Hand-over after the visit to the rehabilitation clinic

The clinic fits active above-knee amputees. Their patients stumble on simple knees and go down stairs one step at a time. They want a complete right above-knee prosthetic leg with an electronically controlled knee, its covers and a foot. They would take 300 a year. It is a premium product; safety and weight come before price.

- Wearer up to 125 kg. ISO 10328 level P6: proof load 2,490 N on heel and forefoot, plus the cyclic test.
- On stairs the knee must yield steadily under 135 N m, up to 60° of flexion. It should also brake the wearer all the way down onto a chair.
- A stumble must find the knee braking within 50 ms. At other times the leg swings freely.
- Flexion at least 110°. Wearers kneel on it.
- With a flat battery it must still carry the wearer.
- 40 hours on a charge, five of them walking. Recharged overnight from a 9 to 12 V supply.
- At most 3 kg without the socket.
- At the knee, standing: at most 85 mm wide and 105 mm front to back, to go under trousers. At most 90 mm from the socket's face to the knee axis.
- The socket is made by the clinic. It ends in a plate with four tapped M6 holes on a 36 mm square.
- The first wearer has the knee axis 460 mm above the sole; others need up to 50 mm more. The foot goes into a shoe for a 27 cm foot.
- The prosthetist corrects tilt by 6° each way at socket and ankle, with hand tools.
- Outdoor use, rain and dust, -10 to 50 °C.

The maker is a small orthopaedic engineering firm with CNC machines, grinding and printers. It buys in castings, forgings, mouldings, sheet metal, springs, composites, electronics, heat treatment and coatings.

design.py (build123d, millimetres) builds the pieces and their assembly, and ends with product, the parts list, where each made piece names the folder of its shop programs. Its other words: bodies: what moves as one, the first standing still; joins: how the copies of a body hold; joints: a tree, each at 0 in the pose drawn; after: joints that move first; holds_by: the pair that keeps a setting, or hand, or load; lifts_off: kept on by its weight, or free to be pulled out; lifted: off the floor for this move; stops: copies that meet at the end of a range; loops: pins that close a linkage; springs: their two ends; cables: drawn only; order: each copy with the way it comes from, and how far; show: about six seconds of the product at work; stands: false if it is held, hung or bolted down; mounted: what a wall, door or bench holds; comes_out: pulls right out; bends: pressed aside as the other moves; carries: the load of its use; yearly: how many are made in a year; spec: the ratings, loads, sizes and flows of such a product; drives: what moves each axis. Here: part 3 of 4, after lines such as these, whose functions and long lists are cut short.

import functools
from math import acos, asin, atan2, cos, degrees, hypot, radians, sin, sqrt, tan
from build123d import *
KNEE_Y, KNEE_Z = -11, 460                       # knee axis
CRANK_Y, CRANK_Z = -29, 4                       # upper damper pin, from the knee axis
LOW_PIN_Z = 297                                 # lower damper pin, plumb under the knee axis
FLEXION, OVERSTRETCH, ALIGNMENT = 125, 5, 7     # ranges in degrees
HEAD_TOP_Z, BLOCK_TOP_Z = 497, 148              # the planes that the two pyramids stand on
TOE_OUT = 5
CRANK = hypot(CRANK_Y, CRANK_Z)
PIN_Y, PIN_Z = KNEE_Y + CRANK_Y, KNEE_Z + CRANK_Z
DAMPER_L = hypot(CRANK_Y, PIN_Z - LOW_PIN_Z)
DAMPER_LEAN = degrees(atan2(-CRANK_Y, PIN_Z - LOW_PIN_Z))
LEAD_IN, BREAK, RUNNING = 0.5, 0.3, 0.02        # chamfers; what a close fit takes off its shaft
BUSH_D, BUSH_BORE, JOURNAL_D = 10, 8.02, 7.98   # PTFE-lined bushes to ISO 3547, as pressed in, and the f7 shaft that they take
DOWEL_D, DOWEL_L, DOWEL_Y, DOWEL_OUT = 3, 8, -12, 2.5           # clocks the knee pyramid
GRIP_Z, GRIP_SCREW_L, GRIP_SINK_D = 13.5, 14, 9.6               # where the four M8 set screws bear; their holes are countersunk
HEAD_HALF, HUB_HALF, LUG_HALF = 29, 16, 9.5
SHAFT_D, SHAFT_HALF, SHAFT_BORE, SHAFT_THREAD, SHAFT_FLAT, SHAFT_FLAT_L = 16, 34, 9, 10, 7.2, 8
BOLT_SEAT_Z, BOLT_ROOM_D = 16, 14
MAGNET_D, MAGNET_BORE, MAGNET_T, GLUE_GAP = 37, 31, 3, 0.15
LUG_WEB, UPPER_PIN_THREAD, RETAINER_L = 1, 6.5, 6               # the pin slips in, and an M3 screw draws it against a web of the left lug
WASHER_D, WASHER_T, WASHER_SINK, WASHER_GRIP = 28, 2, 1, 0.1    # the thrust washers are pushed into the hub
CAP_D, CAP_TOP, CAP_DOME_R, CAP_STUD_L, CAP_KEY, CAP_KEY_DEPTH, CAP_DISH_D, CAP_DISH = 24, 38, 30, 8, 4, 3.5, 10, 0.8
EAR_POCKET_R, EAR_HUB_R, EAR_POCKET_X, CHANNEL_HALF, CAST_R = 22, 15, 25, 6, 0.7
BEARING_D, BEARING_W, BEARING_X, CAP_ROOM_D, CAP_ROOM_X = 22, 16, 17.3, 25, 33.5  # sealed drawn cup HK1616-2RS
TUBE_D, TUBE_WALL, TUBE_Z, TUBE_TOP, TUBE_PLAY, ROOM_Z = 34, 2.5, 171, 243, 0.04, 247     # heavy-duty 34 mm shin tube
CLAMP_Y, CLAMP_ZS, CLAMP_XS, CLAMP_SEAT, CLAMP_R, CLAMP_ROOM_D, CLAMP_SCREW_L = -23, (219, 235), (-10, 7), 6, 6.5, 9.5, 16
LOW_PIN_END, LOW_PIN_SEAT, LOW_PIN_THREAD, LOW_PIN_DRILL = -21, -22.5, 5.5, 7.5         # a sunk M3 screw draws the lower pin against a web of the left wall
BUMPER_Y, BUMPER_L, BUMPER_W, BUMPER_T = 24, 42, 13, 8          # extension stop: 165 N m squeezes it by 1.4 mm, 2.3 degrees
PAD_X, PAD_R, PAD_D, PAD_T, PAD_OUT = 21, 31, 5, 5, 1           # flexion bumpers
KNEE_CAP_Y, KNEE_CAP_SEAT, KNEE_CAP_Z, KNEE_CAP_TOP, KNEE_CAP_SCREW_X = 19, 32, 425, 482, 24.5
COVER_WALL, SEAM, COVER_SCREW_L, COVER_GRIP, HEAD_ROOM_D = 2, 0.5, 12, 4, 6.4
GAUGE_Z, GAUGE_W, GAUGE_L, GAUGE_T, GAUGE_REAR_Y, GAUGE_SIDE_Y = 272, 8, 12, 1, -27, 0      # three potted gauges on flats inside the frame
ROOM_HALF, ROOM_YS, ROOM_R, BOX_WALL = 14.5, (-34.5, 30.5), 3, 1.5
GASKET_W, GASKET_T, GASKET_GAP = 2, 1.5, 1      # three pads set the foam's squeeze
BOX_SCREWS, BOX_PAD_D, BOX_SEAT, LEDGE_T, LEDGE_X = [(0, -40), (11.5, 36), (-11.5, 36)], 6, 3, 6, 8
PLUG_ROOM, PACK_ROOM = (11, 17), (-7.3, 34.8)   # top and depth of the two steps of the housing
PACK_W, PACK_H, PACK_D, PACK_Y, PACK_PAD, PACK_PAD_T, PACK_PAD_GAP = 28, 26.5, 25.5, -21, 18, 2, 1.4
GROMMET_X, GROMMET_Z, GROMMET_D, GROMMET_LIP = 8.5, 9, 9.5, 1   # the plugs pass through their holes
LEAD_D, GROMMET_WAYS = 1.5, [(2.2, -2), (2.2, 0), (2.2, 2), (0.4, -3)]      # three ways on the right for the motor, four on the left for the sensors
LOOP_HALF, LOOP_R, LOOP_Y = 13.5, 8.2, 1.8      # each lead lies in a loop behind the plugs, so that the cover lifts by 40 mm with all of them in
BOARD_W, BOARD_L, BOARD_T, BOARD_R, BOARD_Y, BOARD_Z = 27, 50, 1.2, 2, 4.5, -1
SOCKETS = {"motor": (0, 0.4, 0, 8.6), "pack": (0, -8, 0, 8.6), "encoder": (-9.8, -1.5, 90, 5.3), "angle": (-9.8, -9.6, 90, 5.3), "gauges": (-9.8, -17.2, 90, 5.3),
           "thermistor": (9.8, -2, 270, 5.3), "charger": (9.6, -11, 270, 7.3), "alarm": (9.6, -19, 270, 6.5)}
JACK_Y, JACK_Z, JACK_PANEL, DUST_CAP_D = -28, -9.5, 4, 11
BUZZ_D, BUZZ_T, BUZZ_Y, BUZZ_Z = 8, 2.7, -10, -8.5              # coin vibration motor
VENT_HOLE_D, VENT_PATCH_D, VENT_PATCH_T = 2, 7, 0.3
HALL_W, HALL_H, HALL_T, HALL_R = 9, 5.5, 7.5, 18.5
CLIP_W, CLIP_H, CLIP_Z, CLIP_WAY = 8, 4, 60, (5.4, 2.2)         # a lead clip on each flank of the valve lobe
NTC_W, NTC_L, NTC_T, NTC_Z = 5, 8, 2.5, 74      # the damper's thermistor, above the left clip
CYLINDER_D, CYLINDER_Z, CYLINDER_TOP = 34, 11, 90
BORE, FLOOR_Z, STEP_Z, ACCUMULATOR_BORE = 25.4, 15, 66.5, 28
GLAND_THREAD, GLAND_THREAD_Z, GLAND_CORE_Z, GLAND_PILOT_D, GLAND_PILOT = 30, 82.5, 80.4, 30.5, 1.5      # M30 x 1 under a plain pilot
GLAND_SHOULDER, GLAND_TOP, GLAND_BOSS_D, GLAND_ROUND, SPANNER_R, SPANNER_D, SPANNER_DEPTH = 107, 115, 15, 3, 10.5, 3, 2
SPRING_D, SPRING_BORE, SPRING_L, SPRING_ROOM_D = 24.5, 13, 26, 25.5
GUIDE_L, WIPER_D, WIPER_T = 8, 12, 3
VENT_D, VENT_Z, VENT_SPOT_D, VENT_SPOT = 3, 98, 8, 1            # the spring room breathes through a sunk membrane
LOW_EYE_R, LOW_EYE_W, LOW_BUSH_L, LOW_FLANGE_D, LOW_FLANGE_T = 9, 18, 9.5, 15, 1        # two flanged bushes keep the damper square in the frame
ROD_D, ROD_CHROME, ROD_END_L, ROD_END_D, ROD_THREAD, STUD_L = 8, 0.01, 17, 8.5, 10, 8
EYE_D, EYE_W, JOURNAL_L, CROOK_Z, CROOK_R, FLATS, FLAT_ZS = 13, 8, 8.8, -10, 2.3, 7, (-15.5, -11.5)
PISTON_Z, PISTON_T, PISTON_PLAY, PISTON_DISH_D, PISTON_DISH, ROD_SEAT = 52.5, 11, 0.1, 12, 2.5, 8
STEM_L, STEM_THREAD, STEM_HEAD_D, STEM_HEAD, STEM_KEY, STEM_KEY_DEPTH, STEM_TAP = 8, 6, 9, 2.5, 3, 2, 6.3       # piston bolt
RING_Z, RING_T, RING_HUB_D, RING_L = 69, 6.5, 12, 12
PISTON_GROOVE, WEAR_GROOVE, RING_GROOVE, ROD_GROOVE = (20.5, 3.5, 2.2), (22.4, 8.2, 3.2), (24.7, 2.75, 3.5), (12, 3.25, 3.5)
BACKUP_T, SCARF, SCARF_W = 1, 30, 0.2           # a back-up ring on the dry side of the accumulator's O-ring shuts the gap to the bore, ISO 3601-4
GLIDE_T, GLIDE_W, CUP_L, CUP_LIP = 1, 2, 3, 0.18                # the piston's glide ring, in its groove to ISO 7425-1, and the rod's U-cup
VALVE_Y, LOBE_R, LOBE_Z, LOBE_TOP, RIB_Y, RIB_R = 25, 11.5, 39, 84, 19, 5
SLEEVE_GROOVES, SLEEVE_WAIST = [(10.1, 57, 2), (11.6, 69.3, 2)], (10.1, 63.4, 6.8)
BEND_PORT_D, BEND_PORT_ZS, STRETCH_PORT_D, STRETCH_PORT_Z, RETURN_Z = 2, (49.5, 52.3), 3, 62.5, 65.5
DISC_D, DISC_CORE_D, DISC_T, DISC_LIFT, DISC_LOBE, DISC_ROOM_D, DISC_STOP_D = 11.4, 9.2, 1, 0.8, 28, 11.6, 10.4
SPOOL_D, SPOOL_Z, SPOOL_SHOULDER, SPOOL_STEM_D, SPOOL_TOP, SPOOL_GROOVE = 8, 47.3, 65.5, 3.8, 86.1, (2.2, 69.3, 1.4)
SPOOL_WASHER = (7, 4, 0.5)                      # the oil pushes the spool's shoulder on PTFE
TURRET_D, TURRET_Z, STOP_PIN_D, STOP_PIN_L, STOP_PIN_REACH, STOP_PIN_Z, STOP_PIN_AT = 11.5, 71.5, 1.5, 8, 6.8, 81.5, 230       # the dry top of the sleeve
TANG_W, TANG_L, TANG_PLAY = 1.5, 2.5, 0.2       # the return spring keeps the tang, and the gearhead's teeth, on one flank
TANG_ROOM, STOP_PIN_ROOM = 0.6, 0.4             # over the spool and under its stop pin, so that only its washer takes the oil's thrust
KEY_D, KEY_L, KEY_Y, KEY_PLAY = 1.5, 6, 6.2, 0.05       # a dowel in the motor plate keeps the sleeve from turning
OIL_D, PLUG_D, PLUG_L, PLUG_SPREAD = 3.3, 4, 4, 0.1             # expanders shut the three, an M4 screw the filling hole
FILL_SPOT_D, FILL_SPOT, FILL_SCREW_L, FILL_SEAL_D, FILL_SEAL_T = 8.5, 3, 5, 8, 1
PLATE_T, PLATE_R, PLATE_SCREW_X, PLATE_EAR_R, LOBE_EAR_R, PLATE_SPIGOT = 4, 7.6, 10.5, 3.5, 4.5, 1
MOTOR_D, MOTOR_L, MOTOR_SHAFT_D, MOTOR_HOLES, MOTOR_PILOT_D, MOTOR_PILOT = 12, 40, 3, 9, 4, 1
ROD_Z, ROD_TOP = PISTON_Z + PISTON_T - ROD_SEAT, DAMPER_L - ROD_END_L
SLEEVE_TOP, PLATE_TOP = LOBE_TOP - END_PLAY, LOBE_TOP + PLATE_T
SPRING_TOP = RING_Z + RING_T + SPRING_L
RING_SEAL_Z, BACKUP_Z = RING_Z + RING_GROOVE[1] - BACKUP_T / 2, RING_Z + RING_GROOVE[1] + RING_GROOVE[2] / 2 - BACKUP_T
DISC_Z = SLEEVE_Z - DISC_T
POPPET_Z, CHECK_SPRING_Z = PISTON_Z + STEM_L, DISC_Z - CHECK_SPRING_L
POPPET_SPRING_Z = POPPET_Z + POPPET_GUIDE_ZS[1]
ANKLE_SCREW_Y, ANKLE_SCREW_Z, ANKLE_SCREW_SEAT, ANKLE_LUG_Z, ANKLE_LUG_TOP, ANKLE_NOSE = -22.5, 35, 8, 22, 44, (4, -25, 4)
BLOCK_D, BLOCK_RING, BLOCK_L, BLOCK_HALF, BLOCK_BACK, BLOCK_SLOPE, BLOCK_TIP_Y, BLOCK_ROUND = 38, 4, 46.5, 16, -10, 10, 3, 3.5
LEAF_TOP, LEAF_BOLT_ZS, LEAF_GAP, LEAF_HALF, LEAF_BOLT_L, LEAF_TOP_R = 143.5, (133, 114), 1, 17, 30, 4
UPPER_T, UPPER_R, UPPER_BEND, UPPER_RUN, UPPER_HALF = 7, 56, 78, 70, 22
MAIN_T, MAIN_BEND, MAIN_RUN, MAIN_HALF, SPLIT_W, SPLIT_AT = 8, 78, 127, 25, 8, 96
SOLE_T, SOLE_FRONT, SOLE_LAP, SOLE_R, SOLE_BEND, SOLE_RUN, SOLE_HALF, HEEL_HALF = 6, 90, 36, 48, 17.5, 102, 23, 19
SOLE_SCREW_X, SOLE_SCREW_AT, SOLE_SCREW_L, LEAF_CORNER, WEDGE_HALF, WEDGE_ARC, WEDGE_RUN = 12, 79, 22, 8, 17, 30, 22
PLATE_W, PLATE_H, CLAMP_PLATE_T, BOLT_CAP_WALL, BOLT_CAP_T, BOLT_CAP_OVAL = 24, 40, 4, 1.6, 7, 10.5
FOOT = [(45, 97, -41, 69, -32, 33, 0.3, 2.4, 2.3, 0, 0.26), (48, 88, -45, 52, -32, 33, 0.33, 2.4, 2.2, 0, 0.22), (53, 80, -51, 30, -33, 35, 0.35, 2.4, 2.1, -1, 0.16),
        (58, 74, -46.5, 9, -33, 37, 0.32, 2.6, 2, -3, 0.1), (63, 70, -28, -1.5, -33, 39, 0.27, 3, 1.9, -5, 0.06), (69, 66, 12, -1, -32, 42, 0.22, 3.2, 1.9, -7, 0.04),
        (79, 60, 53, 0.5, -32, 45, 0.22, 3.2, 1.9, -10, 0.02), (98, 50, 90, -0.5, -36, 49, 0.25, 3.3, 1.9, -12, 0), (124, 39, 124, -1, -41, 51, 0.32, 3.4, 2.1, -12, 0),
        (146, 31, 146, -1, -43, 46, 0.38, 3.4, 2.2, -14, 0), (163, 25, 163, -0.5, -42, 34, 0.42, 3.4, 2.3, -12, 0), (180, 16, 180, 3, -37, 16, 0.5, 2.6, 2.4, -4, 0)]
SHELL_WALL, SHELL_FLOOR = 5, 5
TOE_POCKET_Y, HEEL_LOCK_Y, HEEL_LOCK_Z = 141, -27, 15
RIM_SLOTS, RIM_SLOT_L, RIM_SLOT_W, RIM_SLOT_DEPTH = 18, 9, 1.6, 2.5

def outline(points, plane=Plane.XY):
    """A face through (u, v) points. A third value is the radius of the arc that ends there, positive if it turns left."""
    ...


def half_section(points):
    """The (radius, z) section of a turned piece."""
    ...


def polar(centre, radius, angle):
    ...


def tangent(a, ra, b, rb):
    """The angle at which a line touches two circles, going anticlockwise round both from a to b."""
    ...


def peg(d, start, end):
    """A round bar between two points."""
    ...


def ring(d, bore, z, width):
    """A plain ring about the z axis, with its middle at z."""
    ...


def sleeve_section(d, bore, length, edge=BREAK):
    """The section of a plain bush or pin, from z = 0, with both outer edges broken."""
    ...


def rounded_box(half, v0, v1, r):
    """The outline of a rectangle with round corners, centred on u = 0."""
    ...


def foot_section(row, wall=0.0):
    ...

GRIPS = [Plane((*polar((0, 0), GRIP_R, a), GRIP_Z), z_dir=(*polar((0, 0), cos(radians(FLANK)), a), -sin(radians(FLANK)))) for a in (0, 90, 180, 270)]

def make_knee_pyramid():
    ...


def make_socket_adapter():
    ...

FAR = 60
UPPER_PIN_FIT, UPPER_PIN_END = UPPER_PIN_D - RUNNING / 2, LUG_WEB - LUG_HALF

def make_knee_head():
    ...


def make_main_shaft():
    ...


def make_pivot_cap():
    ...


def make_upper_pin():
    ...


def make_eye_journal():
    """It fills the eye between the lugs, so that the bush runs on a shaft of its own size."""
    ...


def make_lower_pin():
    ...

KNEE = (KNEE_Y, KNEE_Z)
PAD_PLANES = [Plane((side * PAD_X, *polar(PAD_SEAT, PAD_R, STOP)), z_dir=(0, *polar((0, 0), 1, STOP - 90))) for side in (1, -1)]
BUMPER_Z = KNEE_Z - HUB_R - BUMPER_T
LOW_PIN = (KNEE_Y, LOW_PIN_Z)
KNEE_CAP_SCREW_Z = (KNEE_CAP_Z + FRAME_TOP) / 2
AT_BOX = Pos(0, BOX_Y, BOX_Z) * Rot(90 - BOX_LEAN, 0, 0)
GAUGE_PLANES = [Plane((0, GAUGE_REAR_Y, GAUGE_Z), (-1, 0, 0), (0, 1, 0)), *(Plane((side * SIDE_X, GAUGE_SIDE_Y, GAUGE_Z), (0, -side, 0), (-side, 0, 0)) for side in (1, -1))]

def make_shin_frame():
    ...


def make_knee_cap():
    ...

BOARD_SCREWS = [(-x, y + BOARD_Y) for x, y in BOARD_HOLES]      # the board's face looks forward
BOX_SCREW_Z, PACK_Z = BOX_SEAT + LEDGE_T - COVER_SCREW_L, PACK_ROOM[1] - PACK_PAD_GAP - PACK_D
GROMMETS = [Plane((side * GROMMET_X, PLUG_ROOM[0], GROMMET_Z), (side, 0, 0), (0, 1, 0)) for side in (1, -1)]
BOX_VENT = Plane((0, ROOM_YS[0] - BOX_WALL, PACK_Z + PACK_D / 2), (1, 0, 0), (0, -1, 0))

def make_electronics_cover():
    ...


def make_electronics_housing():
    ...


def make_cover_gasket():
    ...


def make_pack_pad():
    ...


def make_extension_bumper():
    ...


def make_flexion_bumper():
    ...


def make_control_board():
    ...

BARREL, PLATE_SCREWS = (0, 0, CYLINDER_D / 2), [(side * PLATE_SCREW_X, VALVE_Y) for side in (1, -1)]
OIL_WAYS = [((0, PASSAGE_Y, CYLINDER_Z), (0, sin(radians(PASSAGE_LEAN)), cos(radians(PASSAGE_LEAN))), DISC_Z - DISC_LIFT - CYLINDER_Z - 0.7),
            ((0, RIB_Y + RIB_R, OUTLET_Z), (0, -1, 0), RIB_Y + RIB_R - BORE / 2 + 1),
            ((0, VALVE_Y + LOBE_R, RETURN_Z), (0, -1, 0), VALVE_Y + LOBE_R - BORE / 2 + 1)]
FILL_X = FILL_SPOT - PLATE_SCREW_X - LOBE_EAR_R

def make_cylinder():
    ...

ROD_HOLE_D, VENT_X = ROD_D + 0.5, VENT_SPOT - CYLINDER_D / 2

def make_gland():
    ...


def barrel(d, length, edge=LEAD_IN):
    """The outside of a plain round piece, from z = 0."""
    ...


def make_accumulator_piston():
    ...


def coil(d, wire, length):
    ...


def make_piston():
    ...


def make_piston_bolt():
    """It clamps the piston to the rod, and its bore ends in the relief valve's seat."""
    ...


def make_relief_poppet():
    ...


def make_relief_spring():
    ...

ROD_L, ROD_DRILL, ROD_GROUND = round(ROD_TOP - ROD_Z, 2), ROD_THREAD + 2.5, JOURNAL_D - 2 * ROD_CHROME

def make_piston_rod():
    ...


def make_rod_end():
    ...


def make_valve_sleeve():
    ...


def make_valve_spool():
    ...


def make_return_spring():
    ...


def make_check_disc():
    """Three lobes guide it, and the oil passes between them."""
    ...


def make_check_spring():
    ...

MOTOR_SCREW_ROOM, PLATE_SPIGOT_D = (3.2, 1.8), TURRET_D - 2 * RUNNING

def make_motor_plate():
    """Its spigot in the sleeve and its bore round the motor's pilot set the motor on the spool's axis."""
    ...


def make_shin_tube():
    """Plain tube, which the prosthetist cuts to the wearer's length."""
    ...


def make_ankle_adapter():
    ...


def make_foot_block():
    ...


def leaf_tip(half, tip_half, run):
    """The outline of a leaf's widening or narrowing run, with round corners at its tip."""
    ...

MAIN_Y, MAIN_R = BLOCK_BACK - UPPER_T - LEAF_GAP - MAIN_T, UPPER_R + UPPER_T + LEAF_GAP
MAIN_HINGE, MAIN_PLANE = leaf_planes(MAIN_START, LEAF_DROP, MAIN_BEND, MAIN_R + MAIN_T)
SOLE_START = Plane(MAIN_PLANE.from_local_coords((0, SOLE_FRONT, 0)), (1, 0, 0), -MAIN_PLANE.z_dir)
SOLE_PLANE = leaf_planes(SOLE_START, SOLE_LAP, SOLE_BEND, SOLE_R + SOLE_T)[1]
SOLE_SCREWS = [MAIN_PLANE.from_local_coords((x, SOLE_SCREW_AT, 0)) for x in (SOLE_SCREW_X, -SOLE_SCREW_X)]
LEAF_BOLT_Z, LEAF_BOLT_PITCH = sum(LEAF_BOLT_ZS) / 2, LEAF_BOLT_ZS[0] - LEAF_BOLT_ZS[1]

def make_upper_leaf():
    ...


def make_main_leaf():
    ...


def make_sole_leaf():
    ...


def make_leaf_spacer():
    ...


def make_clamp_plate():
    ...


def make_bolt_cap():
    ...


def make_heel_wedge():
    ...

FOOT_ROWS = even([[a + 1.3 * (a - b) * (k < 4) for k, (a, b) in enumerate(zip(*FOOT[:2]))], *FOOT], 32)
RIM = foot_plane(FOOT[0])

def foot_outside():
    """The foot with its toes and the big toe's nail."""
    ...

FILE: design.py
@functools.cache
def foot_room():
    """The room for the leaves, which runs out past the rim. The main leaf's tip goes into a pocket, and the heel then snaps under a ledge."""
    room = Solid.make_loft([foot_section(row, SHELL_WALL) for row in FOOT_ROWS if row[0] < TOE_POCKET_Y])
    with BuildPart() as p:
        add(room)
        with Locations((0, HEEL_LOCK_Y, HEEL_LOCK_Z)):
            Box(2 * FAR, FAR, FAR, align=(Align.CENTER, Align.MAX, Align.MAX), mode=Mode.SUBTRACT)
        for top, tip, down in ((MAIN_PLANE.offset(MAIN_T), leaf_tip(LEAF_HALF, MAIN_HALF, MAIN_RUN), -MAIN_PLANE.z_dir), (SOLE_PLANE, leaf_tip(SOLE_HALF, HEEL_HALF, SOLE_RUN), SOLE_PLANE.z_dir)):
            extrude(outline(tip, top), 2 * MAIN_T, dir=down)
        split(bisect_by=Plane.XY.offset(SHELL_FLOOR))
    return p.part


def rim_slots():
    """The slots that a cosmetic cap clips into; each follows the lean of the wall."""
    middle, below = (foot_section(row, SHELL_WALL / 2).edge() for row in FOOT[:2])
    slot = outline(rounded_box(RIM_SLOT_W / 2, -RIM_SLOT_L / 2, RIM_SLOT_L / 2, RIM_SLOT_W / 2))
    slots = []
    for s in ((k + 0.5) / RIM_SLOTS for k in range(RIM_SLOTS)):
        down = (below.closest_points(middle @ s)[0] - middle @ s).normalized()
        slots.append(Solid.extrude(Plane(middle @ s - down, (middle % s).cross(RIM.z_dir), RIM.z_dir) * slot, down * (RIM_SLOT_DEPTH + 1)))
    return slots


def make_foot_shell():
    outside, room = foot_outside(), foot_room()
    with BuildPart() as p:
        add(outside)
        add(room, mode=Mode.SUBTRACT)
        add(rim_slots(), mode=Mode.SUBTRACT)
    return p.part


# ================================================================ bought parts
def key_socket(across, top, depth):
    return Solid.extrude(outline([polar((0, 0), across / sqrt(3), 60 * k) for k in range(6)], Plane.XY.offset(top)), (0, 0, -depth))


def shank(d, length):
    tip = min(0.6, 0.12 * d)
    return [(0, -length), (d / 2 - tip, -length), (d / 2, tip - length), (d / 2, 0)]


def cap_screw(d, length):
    """ISO 4762."""
    head, key = {1.6: (3, 1.5), 3: (5.5, 2.5), 5: (8.5, 4), 8: (13, 6)}[d]
    with BuildPart() as p:
        revolve(half_section([*shank(d, length), (head / 2, 0), (head / 2, 0.9 * d), (head / 2 - 0.08 * d, d), (0, d)]), Axis.Z)
        add(key_socket(key, d, 0.55 * d), mode=Mode.SUBTRACT)
    return p.part


def button_screw(d, length):
    """ISO 7380."""
    head, key = {3: (5.7, 2), 4: (7.6, 2.5), 5: (9.5, 3), 8: (14, 5)}[d]
    with BuildPart() as p:
        revolve(half_section([*shank(d, length), (head / 2, 0), (head / 2, 0.08 * d), (0.62 * key, 0.55 * d, 0.6 * head), (0, 0.55 * d)]), Axis.Z)
        add(key_socket(key, 0.55 * d, 0.33 * d), mode=Mode.SUBTRACT)
    return p.part


def set_screw(d, length):
    """ISO 4026."""
    with BuildPart() as p:
        revolve(half_section([*shank(d, length), (0, 0)]), Axis.Z)
        add(key_socket(d / 2, 0, 0.39 * length), mode=Mode.SUBTRACT)
    return p.part


def expander():
    """As it is set: the ball pressed into the sleeve has spread it into the wall of its hole."""
    with BuildPart() as p:
        revolve(half_section([*shank(PLUG_D + PLUG_SPREAD, PLUG_L), (1.5, 0), (1.5, -1.8), (0, -0.3, 1.5)]), Axis.Z)
    return p.part


def tapping_screw():
    with BuildPart() as p:
        revolve(half_section([(0, -6.5), (0.2, -6.5), (1.1, -4.74), (1.1, 0), (2.1, 0), (2.1, 1.06), (1.4, 1.83), (0, 1.83)]), Axis.Z)
    return p.part


def dowel(d, length):
    with BuildPart() as p:
        revolve(sleeve_section(d, 0, length, 0.1 * d), Axis.Z)
    return p.part


def bush(d, bore, length, edge=0.2):
    with BuildPart() as p:
        revolve(sleeve_section(d, bore, length, edge), Axis.Z)
    return p.part


def wear_ring():
    with BuildPart() as p:
        revolve(sleeve_section(BORE - 2 * RUNNING, WEAR_GROOVE[0], 3, 0.2), Axis.Z, 354)
    return p.part


def backup_ring():
    """Cut through on a slant, so that it opens over the piston's land and its ends overlap in the groove."""
    with BuildPart() as p:
        revolve(sleeve_section(ACCUMULATOR_BORE, RING_GROOVE[0], BACKUP_T, 0.1), Axis.Z)
        with Locations((ACCUMULATOR_BORE / 2, 0, BACKUP_T / 2)):
            Box(ACCUMULATOR_BORE / 2, ACCUMULATOR_BORE / 2, SCARF_W, rotation=(SCARF, 0, 0), mode=Mode.SUBTRACT)
    return p.part


def o_ring(bore, cord):
    with BuildPart() as p:
        Torus((bore + cord) / 2, cord / 2)
    return p.part


def rod_seal():
    """A U-cup with its heel at z = 0 and its lips, as moulded, toward the oil."""
    inner, outer = ROD_D / 2, ROD_GROOVE[0] / 2
    with BuildPart() as p:
        revolve(half_section([(inner, 0), (inner, -CUP_L / 2), (inner - CUP_LIP, 0.4 - CUP_L), (inner + 0.4, -CUP_L), (inner + 0.7, -CUP_L / 2), (outer - 0.7, -CUP_L / 2),
                              (outer - 0.4, -CUP_L), (outer + CUP_LIP, 0.4 - CUP_L), (outer, -CUP_L / 2), (outer, 0)]), Axis.Z)
    return p.part


def flanged_bush():
    with BuildPart() as p:
        revolve(sleeve_section(BUSH_D, BUSH_BORE, LOW_BUSH_L), Axis.Z)
        revolve(sleeve_section(LOW_FLANGE_D, BUSH_BORE, LOW_FLANGE_T), Axis.Z)
    return p.part


def hex_nut(d, across, height):
    with BuildPart() as p:
        with BuildSketch():
            RegularPolygon(across / 2, 6, major_radius=False)
            Circle(d / 2, mode=Mode.SUBTRACT)
        extrude(amount=height)
    return p.part


def valve_motor():
    with BuildPart() as p:
        revolve(half_section([(MOTOR_SHAFT_D / 2 + RUNNING, -MOTOR_PILOT), ((MOTOR_PILOT_D - RUNNING) / 2, -MOTOR_PILOT), ((MOTOR_PILOT_D - RUNNING) / 2, 0),
                              *barrel(MOTOR_D, MOTOR_L, BREAK), (0, MOTOR_L), (0, 6), (MOTOR_SHAFT_D / 2 + RUNNING, 6)]), Axis.Z)
        add([ring(MOTOR_D, MOTOR_D - 0.6, z, 0.4) for z in (16, 34)], mode=Mode.SUBTRACT)      # gearhead, motor, encoder
        add([peg(1.6, (x, 0, 0), (x, 0, 3)) for x in (MOTOR_HOLES / 2, -MOTOR_HOLES / 2)], mode=Mode.SUBTRACT)
    return p.part


def valve_motor_shaft():
    with BuildPart() as p:
        root = SPOOL_TOP - PLATE_TOP + TANG_ROOM
        add(peg(MOTOR_SHAFT_D, (0, 0, root), (0, 0, 5.9)))
        with Locations((0, 0, root)):
            Box(MOTOR_SHAFT_D - 0.4, TANG_W, TANG_L, align=(Align.CENTER, Align.CENTER, Align.MAX))
    return p.part


def battery_pack():
    with BuildPart() as p:
        Box(PACK_W, PACK_H, PACK_D, align=(Align.CENTER, Align.CENTER, Align.MIN))
        fillet(p.edges().filter_by(Axis.Z), ROOM_R)
        fillet(p.edges().group_by(Axis.Z)[-1], 2)
    return p.part


def charging_socket():
    with BuildPart() as p:
        revolve(half_section([(0, -13), (3.25, -13), (3.25, -8), (4, -8), (4, 0), (5, 0), (5, 2), (2.85, 2), (2.85, -7), (1, -7), (1, 1), (0, 1)]), Axis.Z)
    return p.part


def dust_cap():
    with BuildPart() as p:
        revolve(half_section([(0, 0), (1.2, 0), (1.2, -5), (2.6, -5), (3.15, -4), (3.15, 0), *barrel(DUST_CAP_D, 1.2, BREAK), (0, 1.2)]), Axis.Z)
    return p.part


def grommet(ways):
    lip, waist = GROMMET_D / 2 + GROMMET_LIP, GROMMET_D / 2
    with BuildPart() as p:
        revolve(half_section([(0, -GROMMET_LIP), (lip, -GROMMET_LIP), (lip, 0), (waist, 0), (waist, BOX_WALL), (lip, BOX_WALL), (lip, BOX_WALL + GROMMET_LIP), (0, BOX_WALL + GROMMET_LIP)]), Axis.Z)
        with Locations(*GROMMET_WAYS[:ways]):
            Hole(LEAD_D / 2)
    return p.part


def hall_sensor():
    with BuildPart() as p:
        Box(HALL_T, HALL_W, HALL_H, align=(Align.MIN, Align.CENTER, Align.CENTER))
        fillet(p.edges().filter_by(Axis.X), 1.5)
    return p.part


def thermistor():
    with BuildPart() as p:
        Box(NTC_T, NTC_W, NTC_L, align=(Align.MIN, Align.CENTER, Align.CENTER))
        fillet(p.edges().filter_by(Axis.X), 1)
    return p.part


def lead_clip():
    """An arch on a self-adhesive foot, open at one side."""
    wide, high = CLIP_WAY
    with BuildPart() as p:
        Box(CLIP_H, CLIP_W, CLIP_W, align=(Align.MIN, Align.CENTER, Align.CENTER))
        with Locations((CLIP_H / 2, 0, 0)):
            Box(high, wide, CLIP_W, mode=Mode.SUBTRACT)
            Box(0.8, CLIP_W, CLIP_W, align=(Align.CENTER, Align.MIN, Align.CENTER), mode=Mode.SUBTRACT)
    return p.part


def strain_gauge():
    with BuildPart() as p:
        extrude(outline(rounded_box(GAUGE_W / 2, -GAUGE_L / 2, GAUGE_L / 2, 1)), GAUGE_T, dir=(0, 0, 1))
    return p.part


# ================================================================ assembly
def toward(origin, way, x_dir=None):
    """The place of a piece whose z axis points that way."""
    return Plane(origin=origin, x_dir=x_dir, z_dir=way).location


AT_KNEE, AT_HEAD_TOP = Pos(0, *KNEE), Pos(0, 0, HEAD_TOP_Z)
AT_DAMPER = Pos(0, KNEE_Y, LOW_PIN_Z) * Rot(DAMPER_LEAN, 0, 0)
AT_FOOT = Rot(0, 0, -TOE_OUT)
AT_ANKLE = AT_FOOT * Pos(0, 0, BLOCK_TOP_Z)
ACROSS = Rot(0, 90, 0)
SIDES = (1, -1)
GRIP_SCREWS = [grip.location * Pos(0, 0, GRIP_SCREW_L) for grip in GRIPS]
PLUGS = [toward(mouth, -Vector(way)) for mouth, way, _ in OIL_WAYS]
LOBE_FLANK = tangent((0, 0), CYLINDER_D / 2, PLATE_SCREWS[0], LOBE_EAR_R)

CLIPS = [Pos(0, 0, CLIP_Z) * Rot(0, turn, 0) * Rot(0, 0, LOBE_FLANK) * Pos(CYLINDER_D / 2, CLIP_W + 1, 0) for turn in (0, 180)]
AT_NTC = Pos(0, 0, NTC_Z - CLIP_Z) * CLIPS[1] * Pos(0, LEAD_D, 0)
AT_VALVE, AT_FILL = AT_DAMPER * Pos(0, VALVE_Y, 0), AT_DAMPER * toward((FILL_X, VALVE_Y, RETURN_Z), (-1, 0, 0))
AT_BOARD, AT_JACK = AT_BOX * Pos(0, BOARD_Y, BOARD_Z) * Rot(0, 180, 0), AT_BOX * Pos(0, JACK_Y, JACK_Z) * Rot(0, 180, 0)
OVER_SOLE = [AT_FOOT * toward(at + MAIN_PLANE.z_dir * MAIN_T, MAIN_PLANE.z_dir) for at in SOLE_SCREWS]
BEHIND_LEAVES = lambda y: AT_FOOT * toward((0, y, LEAF_BOLT_Z), (0, -1, 0), (1, 0, 0))

if __name__ == "__main__":
    grip_screw, clamp_screw, cover_screw, sole_screw = set_screw(8, GRIP_SCREW_L), cap_screw(5, CLAMP_SCREW_L), button_screw(3, COVER_SCREW_L), button_screw(5, SOLE_SCREW_L)
    retainer = button_screw(3, RETAINER_L)
    pivot_cap, needle_bearing, thrust_washer = make_pivot_cap(), bush(BEARING_D, SHAFT_D, BEARING_W, LEAD_IN), bush(WASHER_D, SHAFT_D + 0.2, WASHER_T, BREAK)
    flexion_bumper, lower_bush, oil_plug, gauge, clip = make_flexion_bumper(), flanged_bush(), expander(), strain_gauge(), lead_clip()
    sole_washer, sole_nut, membrane = bush(10, 5.3, 1, 0.1), hex_nut(5, 8, 4.7), bush(VENT_PATCH_D, 0, VENT_PATCH_T, 0.1)
    plate_screw, motor_screw, board_screw, leaf_bolt = cap_screw(3, 10), cap_screw(1.6, 4), tapping_screw(), button_screw(8, LEAF_BOLT_L)
    assembly = Compound(children=[
        AT_HEAD_TOP * make_socket_adapter(),  # Socket adapter-1
        *[AT_HEAD_TOP * place * grip_screw for place in GRIP_SCREWS],  # Alignment screw
        AT_HEAD_TOP * make_knee_pyramid(),  # Knee pyramid-1
        Pos(0, DOWEL_Y, HEAD_TOP_Z + DOWEL_OUT - DOWEL_L) * dowel(DOWEL_D, DOWEL_L),  # Pyramid dowel-1
        toward((0, 0, KNEE_Z + BOLT_SEAT_Z), (0, 0, -1)) * cap_screw(8, 20),  # Pyramid bolt, thread lock-1
        AT_KNEE * make_knee_head(),  # Knee head-1
        AT_KNEE * ACROSS * make_main_shaft(),  # Main shaft-1
        AT_KNEE * toward((0, -SHAFT_FLAT - 10, 0), (0, -1, 0)) * set_screw(5, 10),  # Shaft set screw, thread lock-1
        *[toward((side * SHAFT_HALF, *KNEE), (side, 0, 0)) * pivot_cap for side in SIDES],  # Pivot cap
        toward((-HUB_HALF, *KNEE), (1, 0, 0)) * bush(MAGNET_D, MAGNET_BORE, MAGNET_T),  # Ring magnet-1
        Pos(0, PIN_Y, PIN_Z) * ACROSS * make_upper_pin(),  # Upper damper pin-1
        toward((-LUG_HALF, PIN_Y, PIN_Z), (-1, 0, 0)) * retainer,  # Pin retaining screw, thread lock-1
        Pos(-JOURNAL_L / 2, PIN_Y, PIN_Z) * ACROSS * make_eye_journal(),  # Eye journal-1
        make_shin_frame(),  # Shin frame-1
        *[toward((side * BEARING_X, *KNEE), (side, 0, 0)) * needle_bearing for side in SIDES],  # Needle bearing
        *[toward((side * (HUB_HALF - WASHER_SINK), *KNEE), (side, 0, 0)) * thrust_washer for side in SIDES],  # Thrust washer
        Pos(0, BUMPER_Y, BUMPER_Z) * make_extension_bumper(),  # Extension bumper-1
        *[pad.offset(PAD_OUT - PAD_T).location * flexion_bumper for pad in PAD_PLANES],  # Flexion bumper
        Pos(-EAR_POCKET_X, KNEE_Y, KNEE_Z - HALL_R) * hall_sensor(),  # Knee angle sensor-1
        make_knee_cap(),  # Knee cap-1
        AT_BOX * make_electronics_cover(),  # Electronics cover-1
        AT_BOX * make_electronics_housing(),  # Electronics housing-1
        AT_BOX * Pos(0, 0, GASKET_GAP - GASKET_T) * make_cover_gasket(),  # Cover gasket-1
        AT_BOX * GROMMETS[0].location * grommet(3),  # Grommet-1
        AT_BOX * GROMMETS[1].location * grommet(4),  # Sensor grommet-1
        AT_BOX * BOX_VENT.location * membrane,  # Vent membrane-1
        *[toward((side * KNEE_CAP_SCREW_X, KNEE_CAP_SEAT + COVER_GRIP, KNEE_CAP_SCREW_Z), (0, 1, 0)) * cover_screw for side in SIDES],  # Cover screw, thread lock
        *[AT_BOX * toward((*at, BOX_SCREW_Z), (0, 0, -1)) * cover_screw for at in BOX_SCREWS],  # Cover screw, thread lock
        AT_BOARD * make_control_board(),  # Control board-1
        *[AT_BOX * Pos(*at, BOARD_Z) * board_screw for at in BOARD_SCREWS],  # Board screw
        AT_BOX * Pos(0, PACK_Y, PACK_Z) * battery_pack(),  # Battery pack-1
        AT_BOX * Pos(0, PACK_Y, PACK_ROOM[1] - PACK_PAD_T) * make_pack_pad(),  # Pack pad-1
        AT_JACK * charging_socket(),  # Charging socket-1
        AT_JACK * Pos(0, 0, 2) * dust_cap(),  # Dust cap-1
        AT_BOX * Pos(0, JACK_Y, JACK_Z + JACK_PANEL) * hex_nut(8, 10, 2),  # Socket nut-1
        AT_BOX * Pos(0, BUZZ_Y, BUZZ_Z) * bush(BUZZ_D, 0, BUZZ_T),  # Vibration alarm-1
        toward((LOW_PIN_END, *LOW_PIN), (1, 0, 0)) * make_lower_pin(),  # Lower damper pin-1
        toward((LOW_PIN_SEAT, *LOW_PIN), (-1, 0, 0)) * retainer,  # Pin retaining screw, thread lock-2
        *[AT_DAMPER * toward((side * (LOW_EYE_W / 2 + LOW_FLANGE_T), 0, 0), (-side, 0, 0)) * lower_bush for side in SIDES],  # Lower eye bush
        AT_DAMPER * make_cylinder(),  # Cylinder-1
        *[AT_DAMPER * place * oil_plug for place in PLUGS],  # Expander plug
        AT_FILL * bush(FILL_SEAL_D, PLUG_D + 0.1, FILL_SEAL_T, 0.1),  # Sealing washer-1
        AT_FILL * Pos(0, 0, FILL_SEAL_T) * button_screw(PLUG_D, FILL_SCREW_L),  # Filling screw, thread sealant-1
        AT_DAMPER * make_gland(),  # Gland-1
        AT_DAMPER * toward((VENT_X, 0, VENT_Z), (-1, 0, 0)) * membrane,  # Vent membrane-2
        AT_DAMPER * Pos(0, 0, SPRING_TOP) * bush(BUSH_D, BUSH_BORE, GUIDE_L),  # Guide bush-1
        AT_DAMPER * Pos(0, 0, GLAND_TOP - WIPER_T) * bush(WIPER_D, ROD_GROUND, WIPER_T),  # Rod wiper-1
        AT_DAMPER * Pos(0, 0, RING_Z + RING_T) * coil(SPRING_D, (SPRING_D - SPRING_BORE) / 2, SPRING_L),  # Accumulator spring-1
        AT_DAMPER * Pos(0, 0, RING_Z) * make_accumulator_piston(),  # Accumulator piston-1
        AT_DAMPER * Pos(0, 0, RING_SEAL_Z) * o_ring(24.5, 2),  # Accumulator seal-1
        AT_DAMPER * Pos(0, 0, BACKUP_Z) * backup_ring(),  # Back-up ring-1
        AT_DAMPER * Pos(0, 0, RING_Z + ROD_GROOVE[1] + ROD_GROOVE[2] / 2) * rod_seal(),  # Rod seal-1
        AT_DAMPER * Pos(0, 0, ROD_Z) * make_piston_rod(),  # Piston rod-1
        AT_DAMPER * Pos(0, 0, DAMPER_L) * make_rod_end(),  # Rod end-1
        Pos(-EYE_W / 2, PIN_Y, PIN_Z) * ACROSS * bush(BUSH_D, BUSH_BORE, EYE_W),  # Eye bush-1
        AT_DAMPER * Pos(0, 0, PISTON_Z) * make_piston(),  # Piston-1
        AT_DAMPER * Pos(0, 0, PISTON_Z + PISTON_GROOVE[1] - GLIDE_W / 2) * bush(BORE, BORE - 2 * GLIDE_T, GLIDE_W),  # Piston seal-1
        AT_DAMPER * Pos(0, 0, PISTON_Z + PISTON_GROOVE[1]) * o_ring(20.35, 1.78),  # Seal energiser-1
        AT_DAMPER * Pos(0, 0, PISTON_Z + WEAR_GROOVE[1] - 1.5) * wear_ring(),  # Wear ring-1
        AT_DAMPER * Pos(0, 0, PISTON_Z) * make_piston_bolt(),  # Piston bolt, thread lock-1
        AT_DAMPER * Pos(0, 0, POPPET_Z) * make_relief_poppet(),  # Relief poppet-1
        AT_DAMPER * Pos(0, 0, POPPET_SPRING_Z) * make_relief_spring(),  # Relief spring-1
        AT_VALVE * Pos(0, 0, DISC_Z) * make_check_disc(),  # Check valve disc-1
        AT_VALVE * Pos(0, 0, CHECK_SPRING_Z) * make_check_spring(),  # Check valve spring-1
        AT_VALVE * make_valve_sleeve(),  # Valve sleeve-1
        AT_VALVE * Pos(0, 0, SLEEVE_GROOVES[0][1]) * o_ring(10, 1.5),  # Lower sleeve seal-1
        AT_VALVE * Pos(0, 0, SLEEVE_GROOVES[1][1]) * o_ring(11.5, 1.5),  # Upper sleeve seal-1
        AT_VALVE * make_valve_spool(),  # Valve spool-1
        AT_VALVE * Pos(0, 0, SPOOL_SHOULDER) * bush(*SPOOL_WASHER, 0.1),  # Spool washer-1
        AT_VALVE * Pos(0, 0, SPOOL_GROOVE[1]) * o_ring(2.2, 1),  # Spool seal-1
        AT_VALVE * toward((*polar((0, 0), STOP_PIN_REACH - STOP_PIN_L, STOP_PIN_AT), STOP_PIN_Z), (*polar((0, 0), 1, STOP_PIN_AT), 0)) * bush(STOP_PIN_D, 0.9, STOP_PIN_L),  # Valve stop pin-1
        AT_VALVE * make_return_spring(),  # Valve return spring-1
        AT_VALVE * Pos(0, 0, LOBE_TOP) * make_motor_plate(),  # Motor plate-1
        AT_VALVE * Pos(0, KEY_Y, PLATE_TOP - KEY_L) * dowel(KEY_D, KEY_L),  # Sleeve dowel-1
        *[AT_DAMPER * Pos(*at, PLATE_TOP) * plate_screw for at in PLATE_SCREWS],  # Plate screw, thread lock
        *[AT_VALVE * toward((side * MOTOR_HOLES / 2, 0, LOBE_TOP + MOTOR_SCREW_ROOM[1]), (0, 0, -1)) * motor_screw for side in SIDES],  # Motor screw, thread lock
        AT_VALVE * Pos(0, 0, PLATE_TOP) * valve_motor(),  # Valve motor-1
        AT_VALVE * Pos(0, 0, PLATE_TOP) * valve_motor_shaft(),  # Valve motor shaft-1
        *[AT_DAMPER * place * clip for place in CLIPS],  # Lead clip
        AT_DAMPER * AT_NTC * thermistor(),  # Damper thermistor-1
        Pos(0, 0, TUBE_Z) * make_shin_tube(),  # Shin tube-1
        *[pad.location * gauge for pad in GAUGE_PLANES],  # Strain gauge
        *[toward((CLAMP_SEAT, CLAMP_Y, z), (1, 0, 0)) * clamp_screw for z in CLAMP_ZS],  # Clamp screw
        AT_ANKLE * toward((ANKLE_SCREW_SEAT, ANKLE_SCREW_Y, ANKLE_SCREW_Z), (1, 0, 0)) * clamp_screw,  # Clamp screw-3
        AT_ANKLE * make_ankle_adapter(),  # Ankle adapter-1
        *[AT_ANKLE * place * grip_screw for place in GRIP_SCREWS],  # Alignment screw
        AT_ANKLE * make_foot_block(),  # Foot block-1
        AT_FOOT * make_upper_leaf(),  # Upper foot leaf-1
        BEHIND_LEAVES(BLOCK_BACK - UPPER_T) * make_leaf_spacer(),  # Leaf spacer-1
        AT_FOOT * make_main_leaf(),  # Main foot leaf-1
        BEHIND_LEAVES(MAIN_Y) * make_clamp_plate(),  # Clamp plate-1
        *[AT_FOOT * toward((0, MAIN_Y - CLAMP_PLATE_T, z), (0, -1, 0)) * leaf_bolt for z in LEAF_BOLT_ZS],  # Leaf bolt, thread lock
        BEHIND_LEAVES(MAIN_Y) * make_bolt_cap(),  # Bolt cap-1
        AT_FOOT * make_sole_leaf(),  # Sole leaf-1
        *[AT_FOOT * toward(at + SOLE_START.z_dir * SOLE_T, SOLE_START.z_dir) * sole_screw for at in SOLE_SCREWS],  # Sole screw, thread lock
        *[place * sole_washer for place in OVER_SOLE],  # Sole washer
        *[place * Pos(0, 0, 1) * sole_nut for place in OVER_SOLE],  # Sole nut
        AT_FOOT * make_heel_wedge(),  # Heel wedge-1
        AT_FOOT * make_foot_shell(),  # Foot shell-1
    ])


# ================================================================ product
def spot(place, *point):
    return list((place * Pos(*point)).position)


def way(place, *direction):
    return list((place * Pos(*direction)).position - place.position)


def made(folder, material, finish, **more):
    return {"folder": folder, "material": material, "finish": finish, **more}


def bought(name, material, finish, grams, **more):
    return {"bought": name, "material": material, "finish": finish, "grams": grams, **more}


def seal(size):
    return {"bought": f"ORING {size}", "material": "rubber NBR"}


def thread(d, pitch, z0, z1, male=False):
    return {"male": male, "d": d, "pitch": pitch, "from": [0, 0, z0], "to": [0, 0, z1]}


def put(names, direction=None, travel=40, **more):
    return {"put": [names] if isinstance(names, str) else names, **({"from": list(direction), "travel": travel} if direction else {}), **more}


def copies(name, count):
    return [f"{name}-{k + 1}" for k in range(count)]


def both(name, travel):
    """A right and a left copy, each from its own side."""
    return [put(f"{name}-{k + 1}", (side, 0, 0), travel) for k, side in enumerate(SIDES)]


def lead(d, colour, *stations):
    return {"d": d, "finish": f"{colour} plastic", "through": [list(station) for station in stations]}


def on_cylinder(point, direction):
    return "cylinder", spot(AT_DAMPER, *point), way(AT_DAMPER, *direction)


def on_shin(point, direction):
    return "shin", list(point), list(direction)


def in_box(point, direction):
    return on_shin(spot(AT_BOX, *point), way(AT_BOX, *direction))


# Steel 42CrMo4 is bought quenched and tempered. Pyramids are often titanium grade 5; these are steel
ALU, STEEL, BLACK, GREY = "aluminium 7075-T6", "alloy steel 42CrMo4", "#141416 anodised", "#4b494b"
UP, DOWN, FORWARD, BACK = (0, 0, 1), (0, 0, -1), (0, 1, 0), (0, -1, 0)
ALONG_ROD, DOWN_ROD = way(AT_DAMPER, *UP), way(AT_DAMPER, *DOWN)
FOOT_BACK, BOX_FRONT, BOX_BACK, BOX_UP = way(AT_FOOT, *BACK), way(AT_BOX, *DOWN), way(AT_BOX, *UP), way(AT_BOX, *FORWARD)
MOTOR = "brushless gear motor 12 mm 7.4 V 5 W, planetary gearhead 64:1, with Hall encoder"
# alignment screws: name of the joint, body that it turns in, its place
ALIGNERS = [(f"{end} screw {side}", body, at * place) for end, body, at in (("socket", "socket", AT_HEAD_TOP), ("ankle", "shin", AT_ANKLE))
            for side, place in zip(("outer", "front", "inner", "rear"), GRIP_SCREWS)]
SLACK, OUT = -3.5 * 360, -17 * 360              # so many turns free a pyramid for its whole tilt, and take a screw out
TILTS = {axis: [-ALIGNMENT, ALIGNMENT] for axis in ("tilt", "lean", "turn")}
PEAK_BAR = 205                                  # the relief valve's setting on top of the accumulator; 135 N m takes 128 bar on a knee bent 60 degrees, and 164 at 70
WEARER, PROOF = 1226, 2490                      # the weight of 125 kg in newtons, and its proof load in ISO 10328, level P6
STANCE, SWING, BRAKE = 45, 10, 35               # the valve's angle while the knee yields under the wearer, swings, and ends its swing
LEAF = "carbon-epoxy foot spring, size 27, graded for 125 kg, "
HEEL_AT, TOES_AT = spot(AT_FOOT, *SOLE_PLANE.from_local_coords((0, SOLE_RUN - 3, SOLE_T))), spot(AT_FOOT, *MAIN_PLANE.from_local_coords((0, SPLIT_AT, 0)))
MOTOR_LEADS_Z = PLATE_TOP + MOTOR_L - 10


def into(socket, across=0.0, direction=DOWN):
    """A lead's end in its plug, so far along the row of contacts."""
    x, y, turn, height = SOCKETS[socket]
    x, y = polar((-x, y + BOARD_Y), across, turn)
    return in_box((x, y, BOARD_Z + height), direction)


def through_clip(clip, along):
    return "cylinder", spot(AT_DAMPER * clip, CLIP_H / 2, along, 0), DOWN_ROD


def through_grommet(side, k):
    at = GROMMETS[SIDES.index(side)]
    return [in_box(at.from_local_coords((*GROMMET_WAYS[k], z)), BACK) for z in (BOX_WALL + GROMMET_LIP, -GROMMET_LIP)]


def round_loop(side, z, lane):
    """A lead's slack, once round the plug room from that side's grommet; the lanes lie inside each other."""
    half, r = (size - lane * (LEAD_D + 0.1) for size in (LOOP_HALF, LOOP_R))
    return [in_box((side * half, LOOP_Y, z), BACK), in_box((0, LOOP_Y - r, z), (-side, 0, 0)), in_box((-side * half, LOOP_Y, z), FORWARD), in_box((side * (r - half), LOOP_Y + r, z), (side, 0, 0))]


def s_loop(z):
    """A lead's slack, in an S from the left grommet to the plugs on the right."""
    x, r = LOOP_HALF / 2 - 1, LOOP_R - LEAD_D / 2
    return [in_box((-2 * x, LOOP_Y, z), BACK), in_box((-x, LOOP_Y - r, z), (1, 0, 0)), in_box((0, LOOP_Y, z), FORWARD), in_box((x, LOOP_Y + r, z), (1, 0, 0))]


def phase(colour, k):
    """One lead of the valve motor: over the gland, down the cylinder, through the right grommet, and in a loop to its plug."""
    return lead(LEAD_D, colour, on_cylinder((1.7 * k - 3, VALVE_Y - MOTOR_D / 2 + 0.1, MOTOR_LEADS_Z), (0.1, -1, -0.4)), on_cylinder((2 + 1.5 * k, 10.5 + 1.1 * k, 112.5), (0.8, -0.6, -0.4)),
                on_cylinder((12 + 0.3 * k, 5.5 + 1.7 * k, 109.3), (1, 0, -0.3)), on_cylinder((18.8, 7.3 + 1.7 * k, 98), DOWN), through_clip(CLIPS[0], 1.7 * (k - 1)),
                on_cylinder((17.2 - 0.1 * k, 10.5 + 1.7 * k, 37), (-0.1, 0.15, -1)), *through_grommet(1, k), *round_loop(1, 14.7, k), into("motor", 1.5 * k - 1.5))


def rod_in(knee):
    y, z = polar((0, 0), CRANK, degrees(atan2(CRANK_Z, CRANK_Y)) + knee)
    return DAMPER_L - hypot(y, z + KNEE_Z - LOW_PIN_Z)


def walk(knee, valve, seconds, straightens=False):
    """One phase of a step; the ring piston rises by the volume of rod that has gone in."""
    ring_up = rod_in(knee) * ROD_D ** 2 / (ACCUMULATOR_BORE ** 2 - ROD_D ** 2)
    return {"move": {"knee": knee, "valve": valve, "accumulator": ring_up, "check valve": DISC_LIFT * straightens}, "seconds": seconds}


product = {
    "name": "Above-knee prosthetic leg with microprocessor hydraulic knee",
    "yearly": 300,
    "pieces": {
        "Socket adapter": made("socket_adapter", ALU, "#12864a anodised"),
        "Knee pyramid": made("knee_pyramid", STEEL, f"{GREY} paint"),
        "Knee head": made("knee_head", ALU, BLACK),
        "Main shaft": made("main_shaft", "steel C45", "steel", threads=[thread(10, 1, side * SHAFT_HALF, side * (SHAFT_HALF - SHAFT_THREAD)) for side in SIDES]),
        "Pivot cap": made("pivot_cap", "aluminium 6061-T6", "aluminium", threads=[thread(10, 1, 0, -CAP_STUD_L, True)]),
        "Upper damper pin": made("upper_pin", "stainless steel 420", "stainless steel", threads=[thread(3, 0.5, UPPER_PIN_END, UPPER_PIN_END + UPPER_PIN_THREAD)]),
        "Eye journal": made("eye_journal", "stainless steel 420", "stainless steel"),
        "Lower damper pin": made("lower_pin", "stainless steel 420", "stainless steel", threads=[thread(3, 0.5, 0, LOW_PIN_THREAD)]),
        "Shin frame": made("shin_frame", "aluminium A356", "#141416 paint"),
        "Knee cap": made("knee_cap", "PA12", "#1c1c1e plastic"),
        "Electronics cover": made("electronics_cover", "PA12", "#1c1c1e plastic"),
        "Electronics housing": made("electronics_housing", "PA12", "#1c1c1e plastic"),
        "Cover gasket": made("cover_gasket", "foam", "black rubber"),                   # closed-cell EPDM, self-adhesive
        "Pack pad": made("pack_pad", "foam", "black rubber"),
        "Extension bumper": made("extension_bumper", "rubber", "black rubber"),         # cast polyurethane sheet, 90 Shore A
        "Flexion bumper": made("flexion_bumper", "rubber NBR", "black rubber"),
        "Control board": made("control_board", "FR4", "green"),
        "Cylinder": made("cylinder", ALU, "#202124 anodised", threads=[thread(GLAND_THREAD, 1, CYLINDER_TOP - GLAND_PILOT - LEAD_IN, GLAND_THREAD_Z - LEAD_IN)]),
        "Gland": made("gland", ALU, "#2c2d30 anodised", threads=[thread(GLAND_THREAD, 1, CYLINDER_TOP - GLAND_PILOT, GLAND_THREAD_Z, True)]),
        "Accumulator piston": made("accumulator_piston", ALU, "aluminium"),
        "Piston": made("piston", ALU, "aluminium"),
        "Check valve disc": made("check_disc", "stainless spring steel 301", "stainless steel"),
        "Check valve spring": made("check_spring", "stainless steel 304", "stainless steel"),
        "Piston bolt, thread lock": made("piston_bolt", "free-cutting steel 11SMnPb30", "steel", threads=[thread(5, 0.8, STEM_L, STEM_L - STEM_THREAD, True)]),
        "Piston rod": made("piston_rod", "hardened shaft steel", "chrome", threads=[thread(5, 0.8, ROD_L, ROD_L - ROD_THREAD), thread(5, 0.8, 0, STEM_TAP)]),
        "Relief poppet": made("relief_poppet", STEEL, "steel"),
        "Relief spring": made("relief_spring", "spring steel", "steel"),
        "Rod end": made("rod_end", STEEL, "#7c7e83 nickel", threads=[thread(5, 0.8, -ROD_END_L, -ROD_END_L - STUD_L, True)]),
        "Valve sleeve": made("valve_sleeve", "stainless steel 420", "stainless steel"),
        "Valve spool": made("valve_spool", "stainless steel 420", "stainless steel"),
        "Valve return spring": made("return_spring", "stainless spring steel 301", "stainless steel"),
        "Motor plate": made("motor_plate", ALU, "#202124 anodised"),
        "Shin tube": made("shin_tube", ALU, "#38383b anodised"),
        "Ankle adapter": made("ankle_adapter", "titanium grade 5", f"{GREY} anodised"),
        "Foot block": made("foot_block", STEEL, f"{GREY} paint"),
        "Upper foot leaf": bought(LEAF + "upper leaf 34x7", "carbon fibre laminate", "#1d1c1c plastic", 74),
        "Main foot leaf": bought(LEAF + "main leaf 34x8 with split toe", "carbon fibre laminate", "#1d1c1c plastic", 118),
        "Sole leaf": bought(LEAF + "heel leaf 46x6", "carbon fibre laminate", "#1d1c1c plastic", 61),
        "Leaf spacer": made("leaf_spacer", "stainless spring steel 301", "blackened steel"),      # aluminium would corrode between the carbon leaves
        "Clamp plate": made("clamp_plate", STEEL, "#141416 paint"),
        "Bolt cap": made("bolt_cap", "PA12", "#2b2929 plastic"),
        "Heel wedge": made("heel_wedge", "rubber NR", "black rubber"),
        "Foot shell": made("foot_shell", "foam", "#b97c58 plastic"),                    # self-skinning polyurethane
        "Alignment screw": {"bought": f"ISO4026 M8x{GRIP_SCREW_L}", "finish": "stainless steel"},
        "Pyramid dowel": {"bought": f"ISO2338 {DOWEL_D}x{DOWEL_L}"},
        "Pyramid bolt, thread lock": {"bought": "ISO4762 M8x20"},
        "Shaft set screw, thread lock": {"bought": "ISO4026 M5x10"},
        "Cover screw, thread lock": {"bought": f"ISO7380 M3x{COVER_SCREW_L}", "finish": "stainless steel"},
        "Pin retaining screw, thread lock": {"bought": f"ISO7380 M3x{RETAINER_L}", "finish": "stainless steel"},
        "Board screw": {"bought": "TAPPING 2.2x6.5"},
        "Sleeve dowel": {"bought": f"ISO2338 {KEY_D}x{KEY_L}"},
        "Filling screw, thread sealant": {"bought": f"ISO7380 M{PLUG_D}x{FILL_SCREW_L}"},
        "Plate screw, thread lock": {"bought": "ISO4762 M3x10"},
        "Motor screw, thread lock": {"bought": "ISO4762 M1.6x4"},
        "Clamp screw": {"bought": f"ISO4762 M5x{CLAMP_SCREW_L} 10.9", "finish": "zinc steel"},        # zinc flake; 4 N m in the frame, 8 N m in the ankle adapter
        "Leaf bolt, thread lock": {"bought": f"ISO7380 M8x{LEAF_BOLT_L}"},
        "Sole screw, thread lock": {"bought": f"ISO7380 M5x{SOLE_SCREW_L}", "finish": "stainless steel"},
        "Sole washer": {"bought": "ISO7089 M5", "finish": "stainless steel"},
        "Sole nut": {"bought": "ISO4032 M5", "finish": "stainless steel"},
        "Accumulator seal": seal("24.5x2"), "Seal energiser": seal("20.35x1.78"),
        "Back-up ring": bought("scarf-cut PTFE back-up ring 24.7x28x1, 400 bar", "PTFE", "white plastic", 0.3, flexible=True),
        "Piston seal": bought("piston glide ring 25.4x20.5x2.2, polyurethane 60 Shore D, 250 bar, 110 C", "TPU", "#2f7f8a plastic", 0.2),
        "Rod seal": bought("polyurethane U-cup rod seal 8x12x3, 250 bar, 110 C", "TPU", "blue rubber", 0.2),
        "Spool washer": bought("PTFE washer 4x7x0.5", "PTFE", "white plastic", 0.03),
        "Lower sleeve seal": seal("10x1.5"), "Upper sleeve seal": seal("11.5x1.5"), "Spool seal": seal("2.2x1"),
        "Charging socket": {"bought": "JACK 5.5x2.1"},
        "Socket nut": bought("panel nut M8x1, 10 across flats", "brass", "nickel", 0.6, threads=[thread(8, 1, 0, 2)]),
        "Dust cap": bought("sealing cap for a 5.5x2.1 socket", "silicone", "black rubber", 0.2),
        "Grommet": bought("split grommet for a 9.5 mm hole, three leads of 1.5 mm", "rubber EPDM", "black rubber", 0.4),
        "Sensor grommet": bought("split grommet for a 9.5 mm hole, four leads of 1.5 mm", "rubber EPDM", "black rubber", 0.4),
        "Vent membrane": bought("self-adhesive vent 7 mm, membrane on a polyester backing, IP67", "PET", "white plastic", 0.1),
        "Valve stop pin": bought(f"spring pin ISO 8752 {STOP_PIN_D}x{STOP_PIN_L}", "stainless spring steel 301", "stainless steel", 0.1),
        "Accumulator spring": bought("compression die spring ISO 10243 25x32, medium load, 118 N/mm, free length 32", "spring steel", "blue paint", 40),
        "Expander plug": bought("ball expander sealing plug 4 mm, 345 bar", "stainless steel 303", "stainless steel", 0.3),
        "Sealing washer": bought("soft aluminium sealing washer DIN 7603 4x8x1", "aluminium 1050-H14", "aluminium", 0.1),
        "Needle bearing": bought("sealed drawn cup needle bearing HK1616-2RS, 16x22x16, greased", "bearing steel 100Cr6", "steel", 15),
        "Lead clip": bought("self-adhesive wire clip 8x8x4", "PA6", "black plastic", 0.2),
        "Thrust washer": bought("PTFE thrust washer 16x28x2", "PTFE", "white plastic", 1.8),
        "Ring magnet": bought("ring magnet 37x31x3, NdFeB, magnetised across", "NdFeB", "nickel", 7),
        "Knee angle sensor": bought("Hall angle sensor 3.3 V, potted, with lead", "epoxy", "black plastic", 1),
        "Damper thermistor": bought("NTC surface thermistor 100 k, -40 to 125 C, potted, with lead", "epoxy", "black plastic", 0.3),

        "Battery pack": bought("Li-ion battery pack 2S 7.4 V 0.85 Ah, with protection and thermistor", "Li-ion", "blue plastic", 42),
        "Vibration alarm": bought("coin vibration motor 8 mm 3 V 0.2 W", "steel", "steel", 1),
        "Strain gauge": bought("encapsulated foil strain gauge, half bridge 1000 ohm 0.3%, IP67, with lead", "polyimide", "#c98a2b plastic", 0.2),
        "Lower eye bush": bought("PTFE-lined flanged bush 8x10x9.5, flange 15x1", "bronze", "bronze", 2.7),
        "Guide bush": bought("PTFE-lined plain bush 8x10x8", "bronze", "bronze", 1.8),
        "Eye bush": bought("PTFE-lined plain bush 8x10x8", "bronze", "bronze", 1.8),
        "Rod wiper": bought("rod wiper 8x12x3", "rubber NBR", "black rubber", 0.3),
        "Wear ring": bought("split PTFE guide ring 25.4x22.4x3", "PTFE", "#6b4a2a plastic", 1, flexible=True),
        "Valve motor": bought(MOTOR, "steel", "blackened steel", 24, threads=[{"male": False, "d": 1.6, "pitch": 0.35, "from": [x, 0, 0], "to": [x, 0, 3]} for x in (MOTOR_HOLES / 2, -MOTOR_HOLES / 2)]),
        "Valve motor shaft": bought(MOTOR, "steel", "steel", 0.6),
    },
    "bodies": {
        "thigh": ["Knee pyramid-1", "Pyramid dowel-1", "Pyramid bolt, thread lock-1", "Knee head-1", "Main shaft-1", "Shaft set screw, thread lock-1", "Pivot cap-1", "Pivot cap-2",
                  "Ring magnet-1", "Upper damper pin-1", "Pin retaining screw, thread lock-1", "Eye journal-1", "Thrust washer-1", "Thrust washer-2"],
        "socket": ["Socket adapter-1"],
        **{name: [f"Alignment screw-{k + 1}"] for k, (name, _, _) in enumerate(ALIGNERS)},
        "shin": ["Shin frame-1", *copies("Needle bearing", 2), "Extension bumper-1", *copies("Flexion bumper", 2), "Knee angle sensor-1", "Knee cap-1", *copies("Cover screw, thread lock", 5),
                 "Electronics cover-1", "Electronics housing-1", "Cover gasket-1", "Grommet-1", "Sensor grommet-1", "Vent membrane-1", "Control board-1", *copies("Board screw", 3),
                 "Battery pack-1", "Pack pad-1", "Charging socket-1", "Dust cap-1", "Socket nut-1", "Vibration alarm-1", "Lower damper pin-1", "Pin retaining screw, thread lock-2",
                 "Shin tube-1", *copies("Strain gauge", 3), *copies("Clamp screw", 3), "Ankle adapter-1"],
        "cylinder": ["Cylinder-1", *copies("Lower eye bush", 2), *copies("Expander plug", 3), "Sealing washer-1", "Filling screw, thread sealant-1", "Gland-1", "Vent membrane-2", "Guide bush-1", "Rod wiper-1",
                     "Accumulator spring-1", "Check valve spring-1", "Valve sleeve-1", "Lower sleeve seal-1", "Upper sleeve seal-1", "Valve return spring-1", "Motor plate-1",
                     *copies("Plate screw, thread lock", 2), *copies("Motor screw, thread lock", 2), "Valve motor-1", "Sleeve dowel-1", *copies("Lead clip", 2), "Damper thermistor-1"],
        "rod": ["Piston rod-1", "Rod end-1", "Eye bush-1", "Piston-1", "Piston seal-1", "Seal energiser-1", "Wear ring-1", "Piston bolt, thread lock-1", "Relief spring-1"],
        "poppet": ["Relief poppet-1"],
        "check disc": ["Check valve disc-1"],
        "ring piston": ["Accumulator piston-1", "Accumulator seal-1", "Back-up ring-1", "Rod seal-1"],
        "spool": ["Valve spool-1", "Spool washer-1", "Spool seal-1", "Valve stop pin-1", "Valve motor shaft-1"],
        "foot": ["Foot block-1", "Upper foot leaf-1", "Leaf spacer-1", "Main foot leaf-1", "Clamp plate-1", "Leaf bolt, thread lock-1", "Leaf bolt, thread lock-2", "Bolt cap-1",
                 "Sole leaf-1", *copies("Sole screw, thread lock", 2), *copies("Sole washer", 2), *copies("Sole nut", 2), "Heel wedge-1", "Foot shell-1"],
    },
    "joins": [
        ["Pyramid dowel-1", "Knee head-1", "press"], ["Ring magnet-1", "Knee head-1", "glue"],
        *([washer, "Knee head-1", "press"] for washer in copies("Thrust washer", 2)),
        *([f"{name}-{k}", "Shin frame-1", "press"] for name in ("Needle bearing", "Flexion bumper") for k in (1, 2)),
        ["Extension bumper-1", "Shin frame-1", "press"], ["Knee angle sensor-1", "Shin frame-1", "glue"],
        ["Vibration alarm-1", "Electronics cover-1", "glue"], ["Dust cap-1", "Charging socket-1", "press"],
        *([name, "Electronics housing-1", "glue"] for name in ("Cover gasket-1", "Pack pad-1", "Vent membrane-1")), *([name, "Electronics housing-1", "snap"] for name in ("Grommet-1", "Sensor grommet-1")),
        *([plug, "Cylinder-1", "press"] for plug in copies("Expander plug", 3)),
        ["Sleeve dowel-1", "Motor plate-1", "glue"], ["Lead clip-1", "Cylinder-1", "glue"], ["Lead clip-2", "Cylinder-1", "glue"],
        ["Damper thermistor-1", "Cylinder-1", "glue"], ["Vent membrane-2", "Gland-1", "glue"],
        *([name, "Cylinder-1", "press"] for name in copies("Lower eye bush", 2)), ["Valve stop pin-1", "Valve spool-1", "press"],
        ["Guide bush-1", "Gland-1", "press"], ["Rod wiper-1", "Gland-1", "press"], ["Eye bush-1", "Rod end-1", "press"],
        ["Shin frame-1", "Shin tube-1", "clamp"], ["Ankle adapter-1", "Shin tube-1", "clamp"], *([name, "Shin frame-1", "glue"] for name in copies("Strain gauge", 3)),
        ["Bolt cap-1", "Clamp plate-1", "glue"], ["Heel wedge-1", "Sole leaf-1", "glue"],
    ],
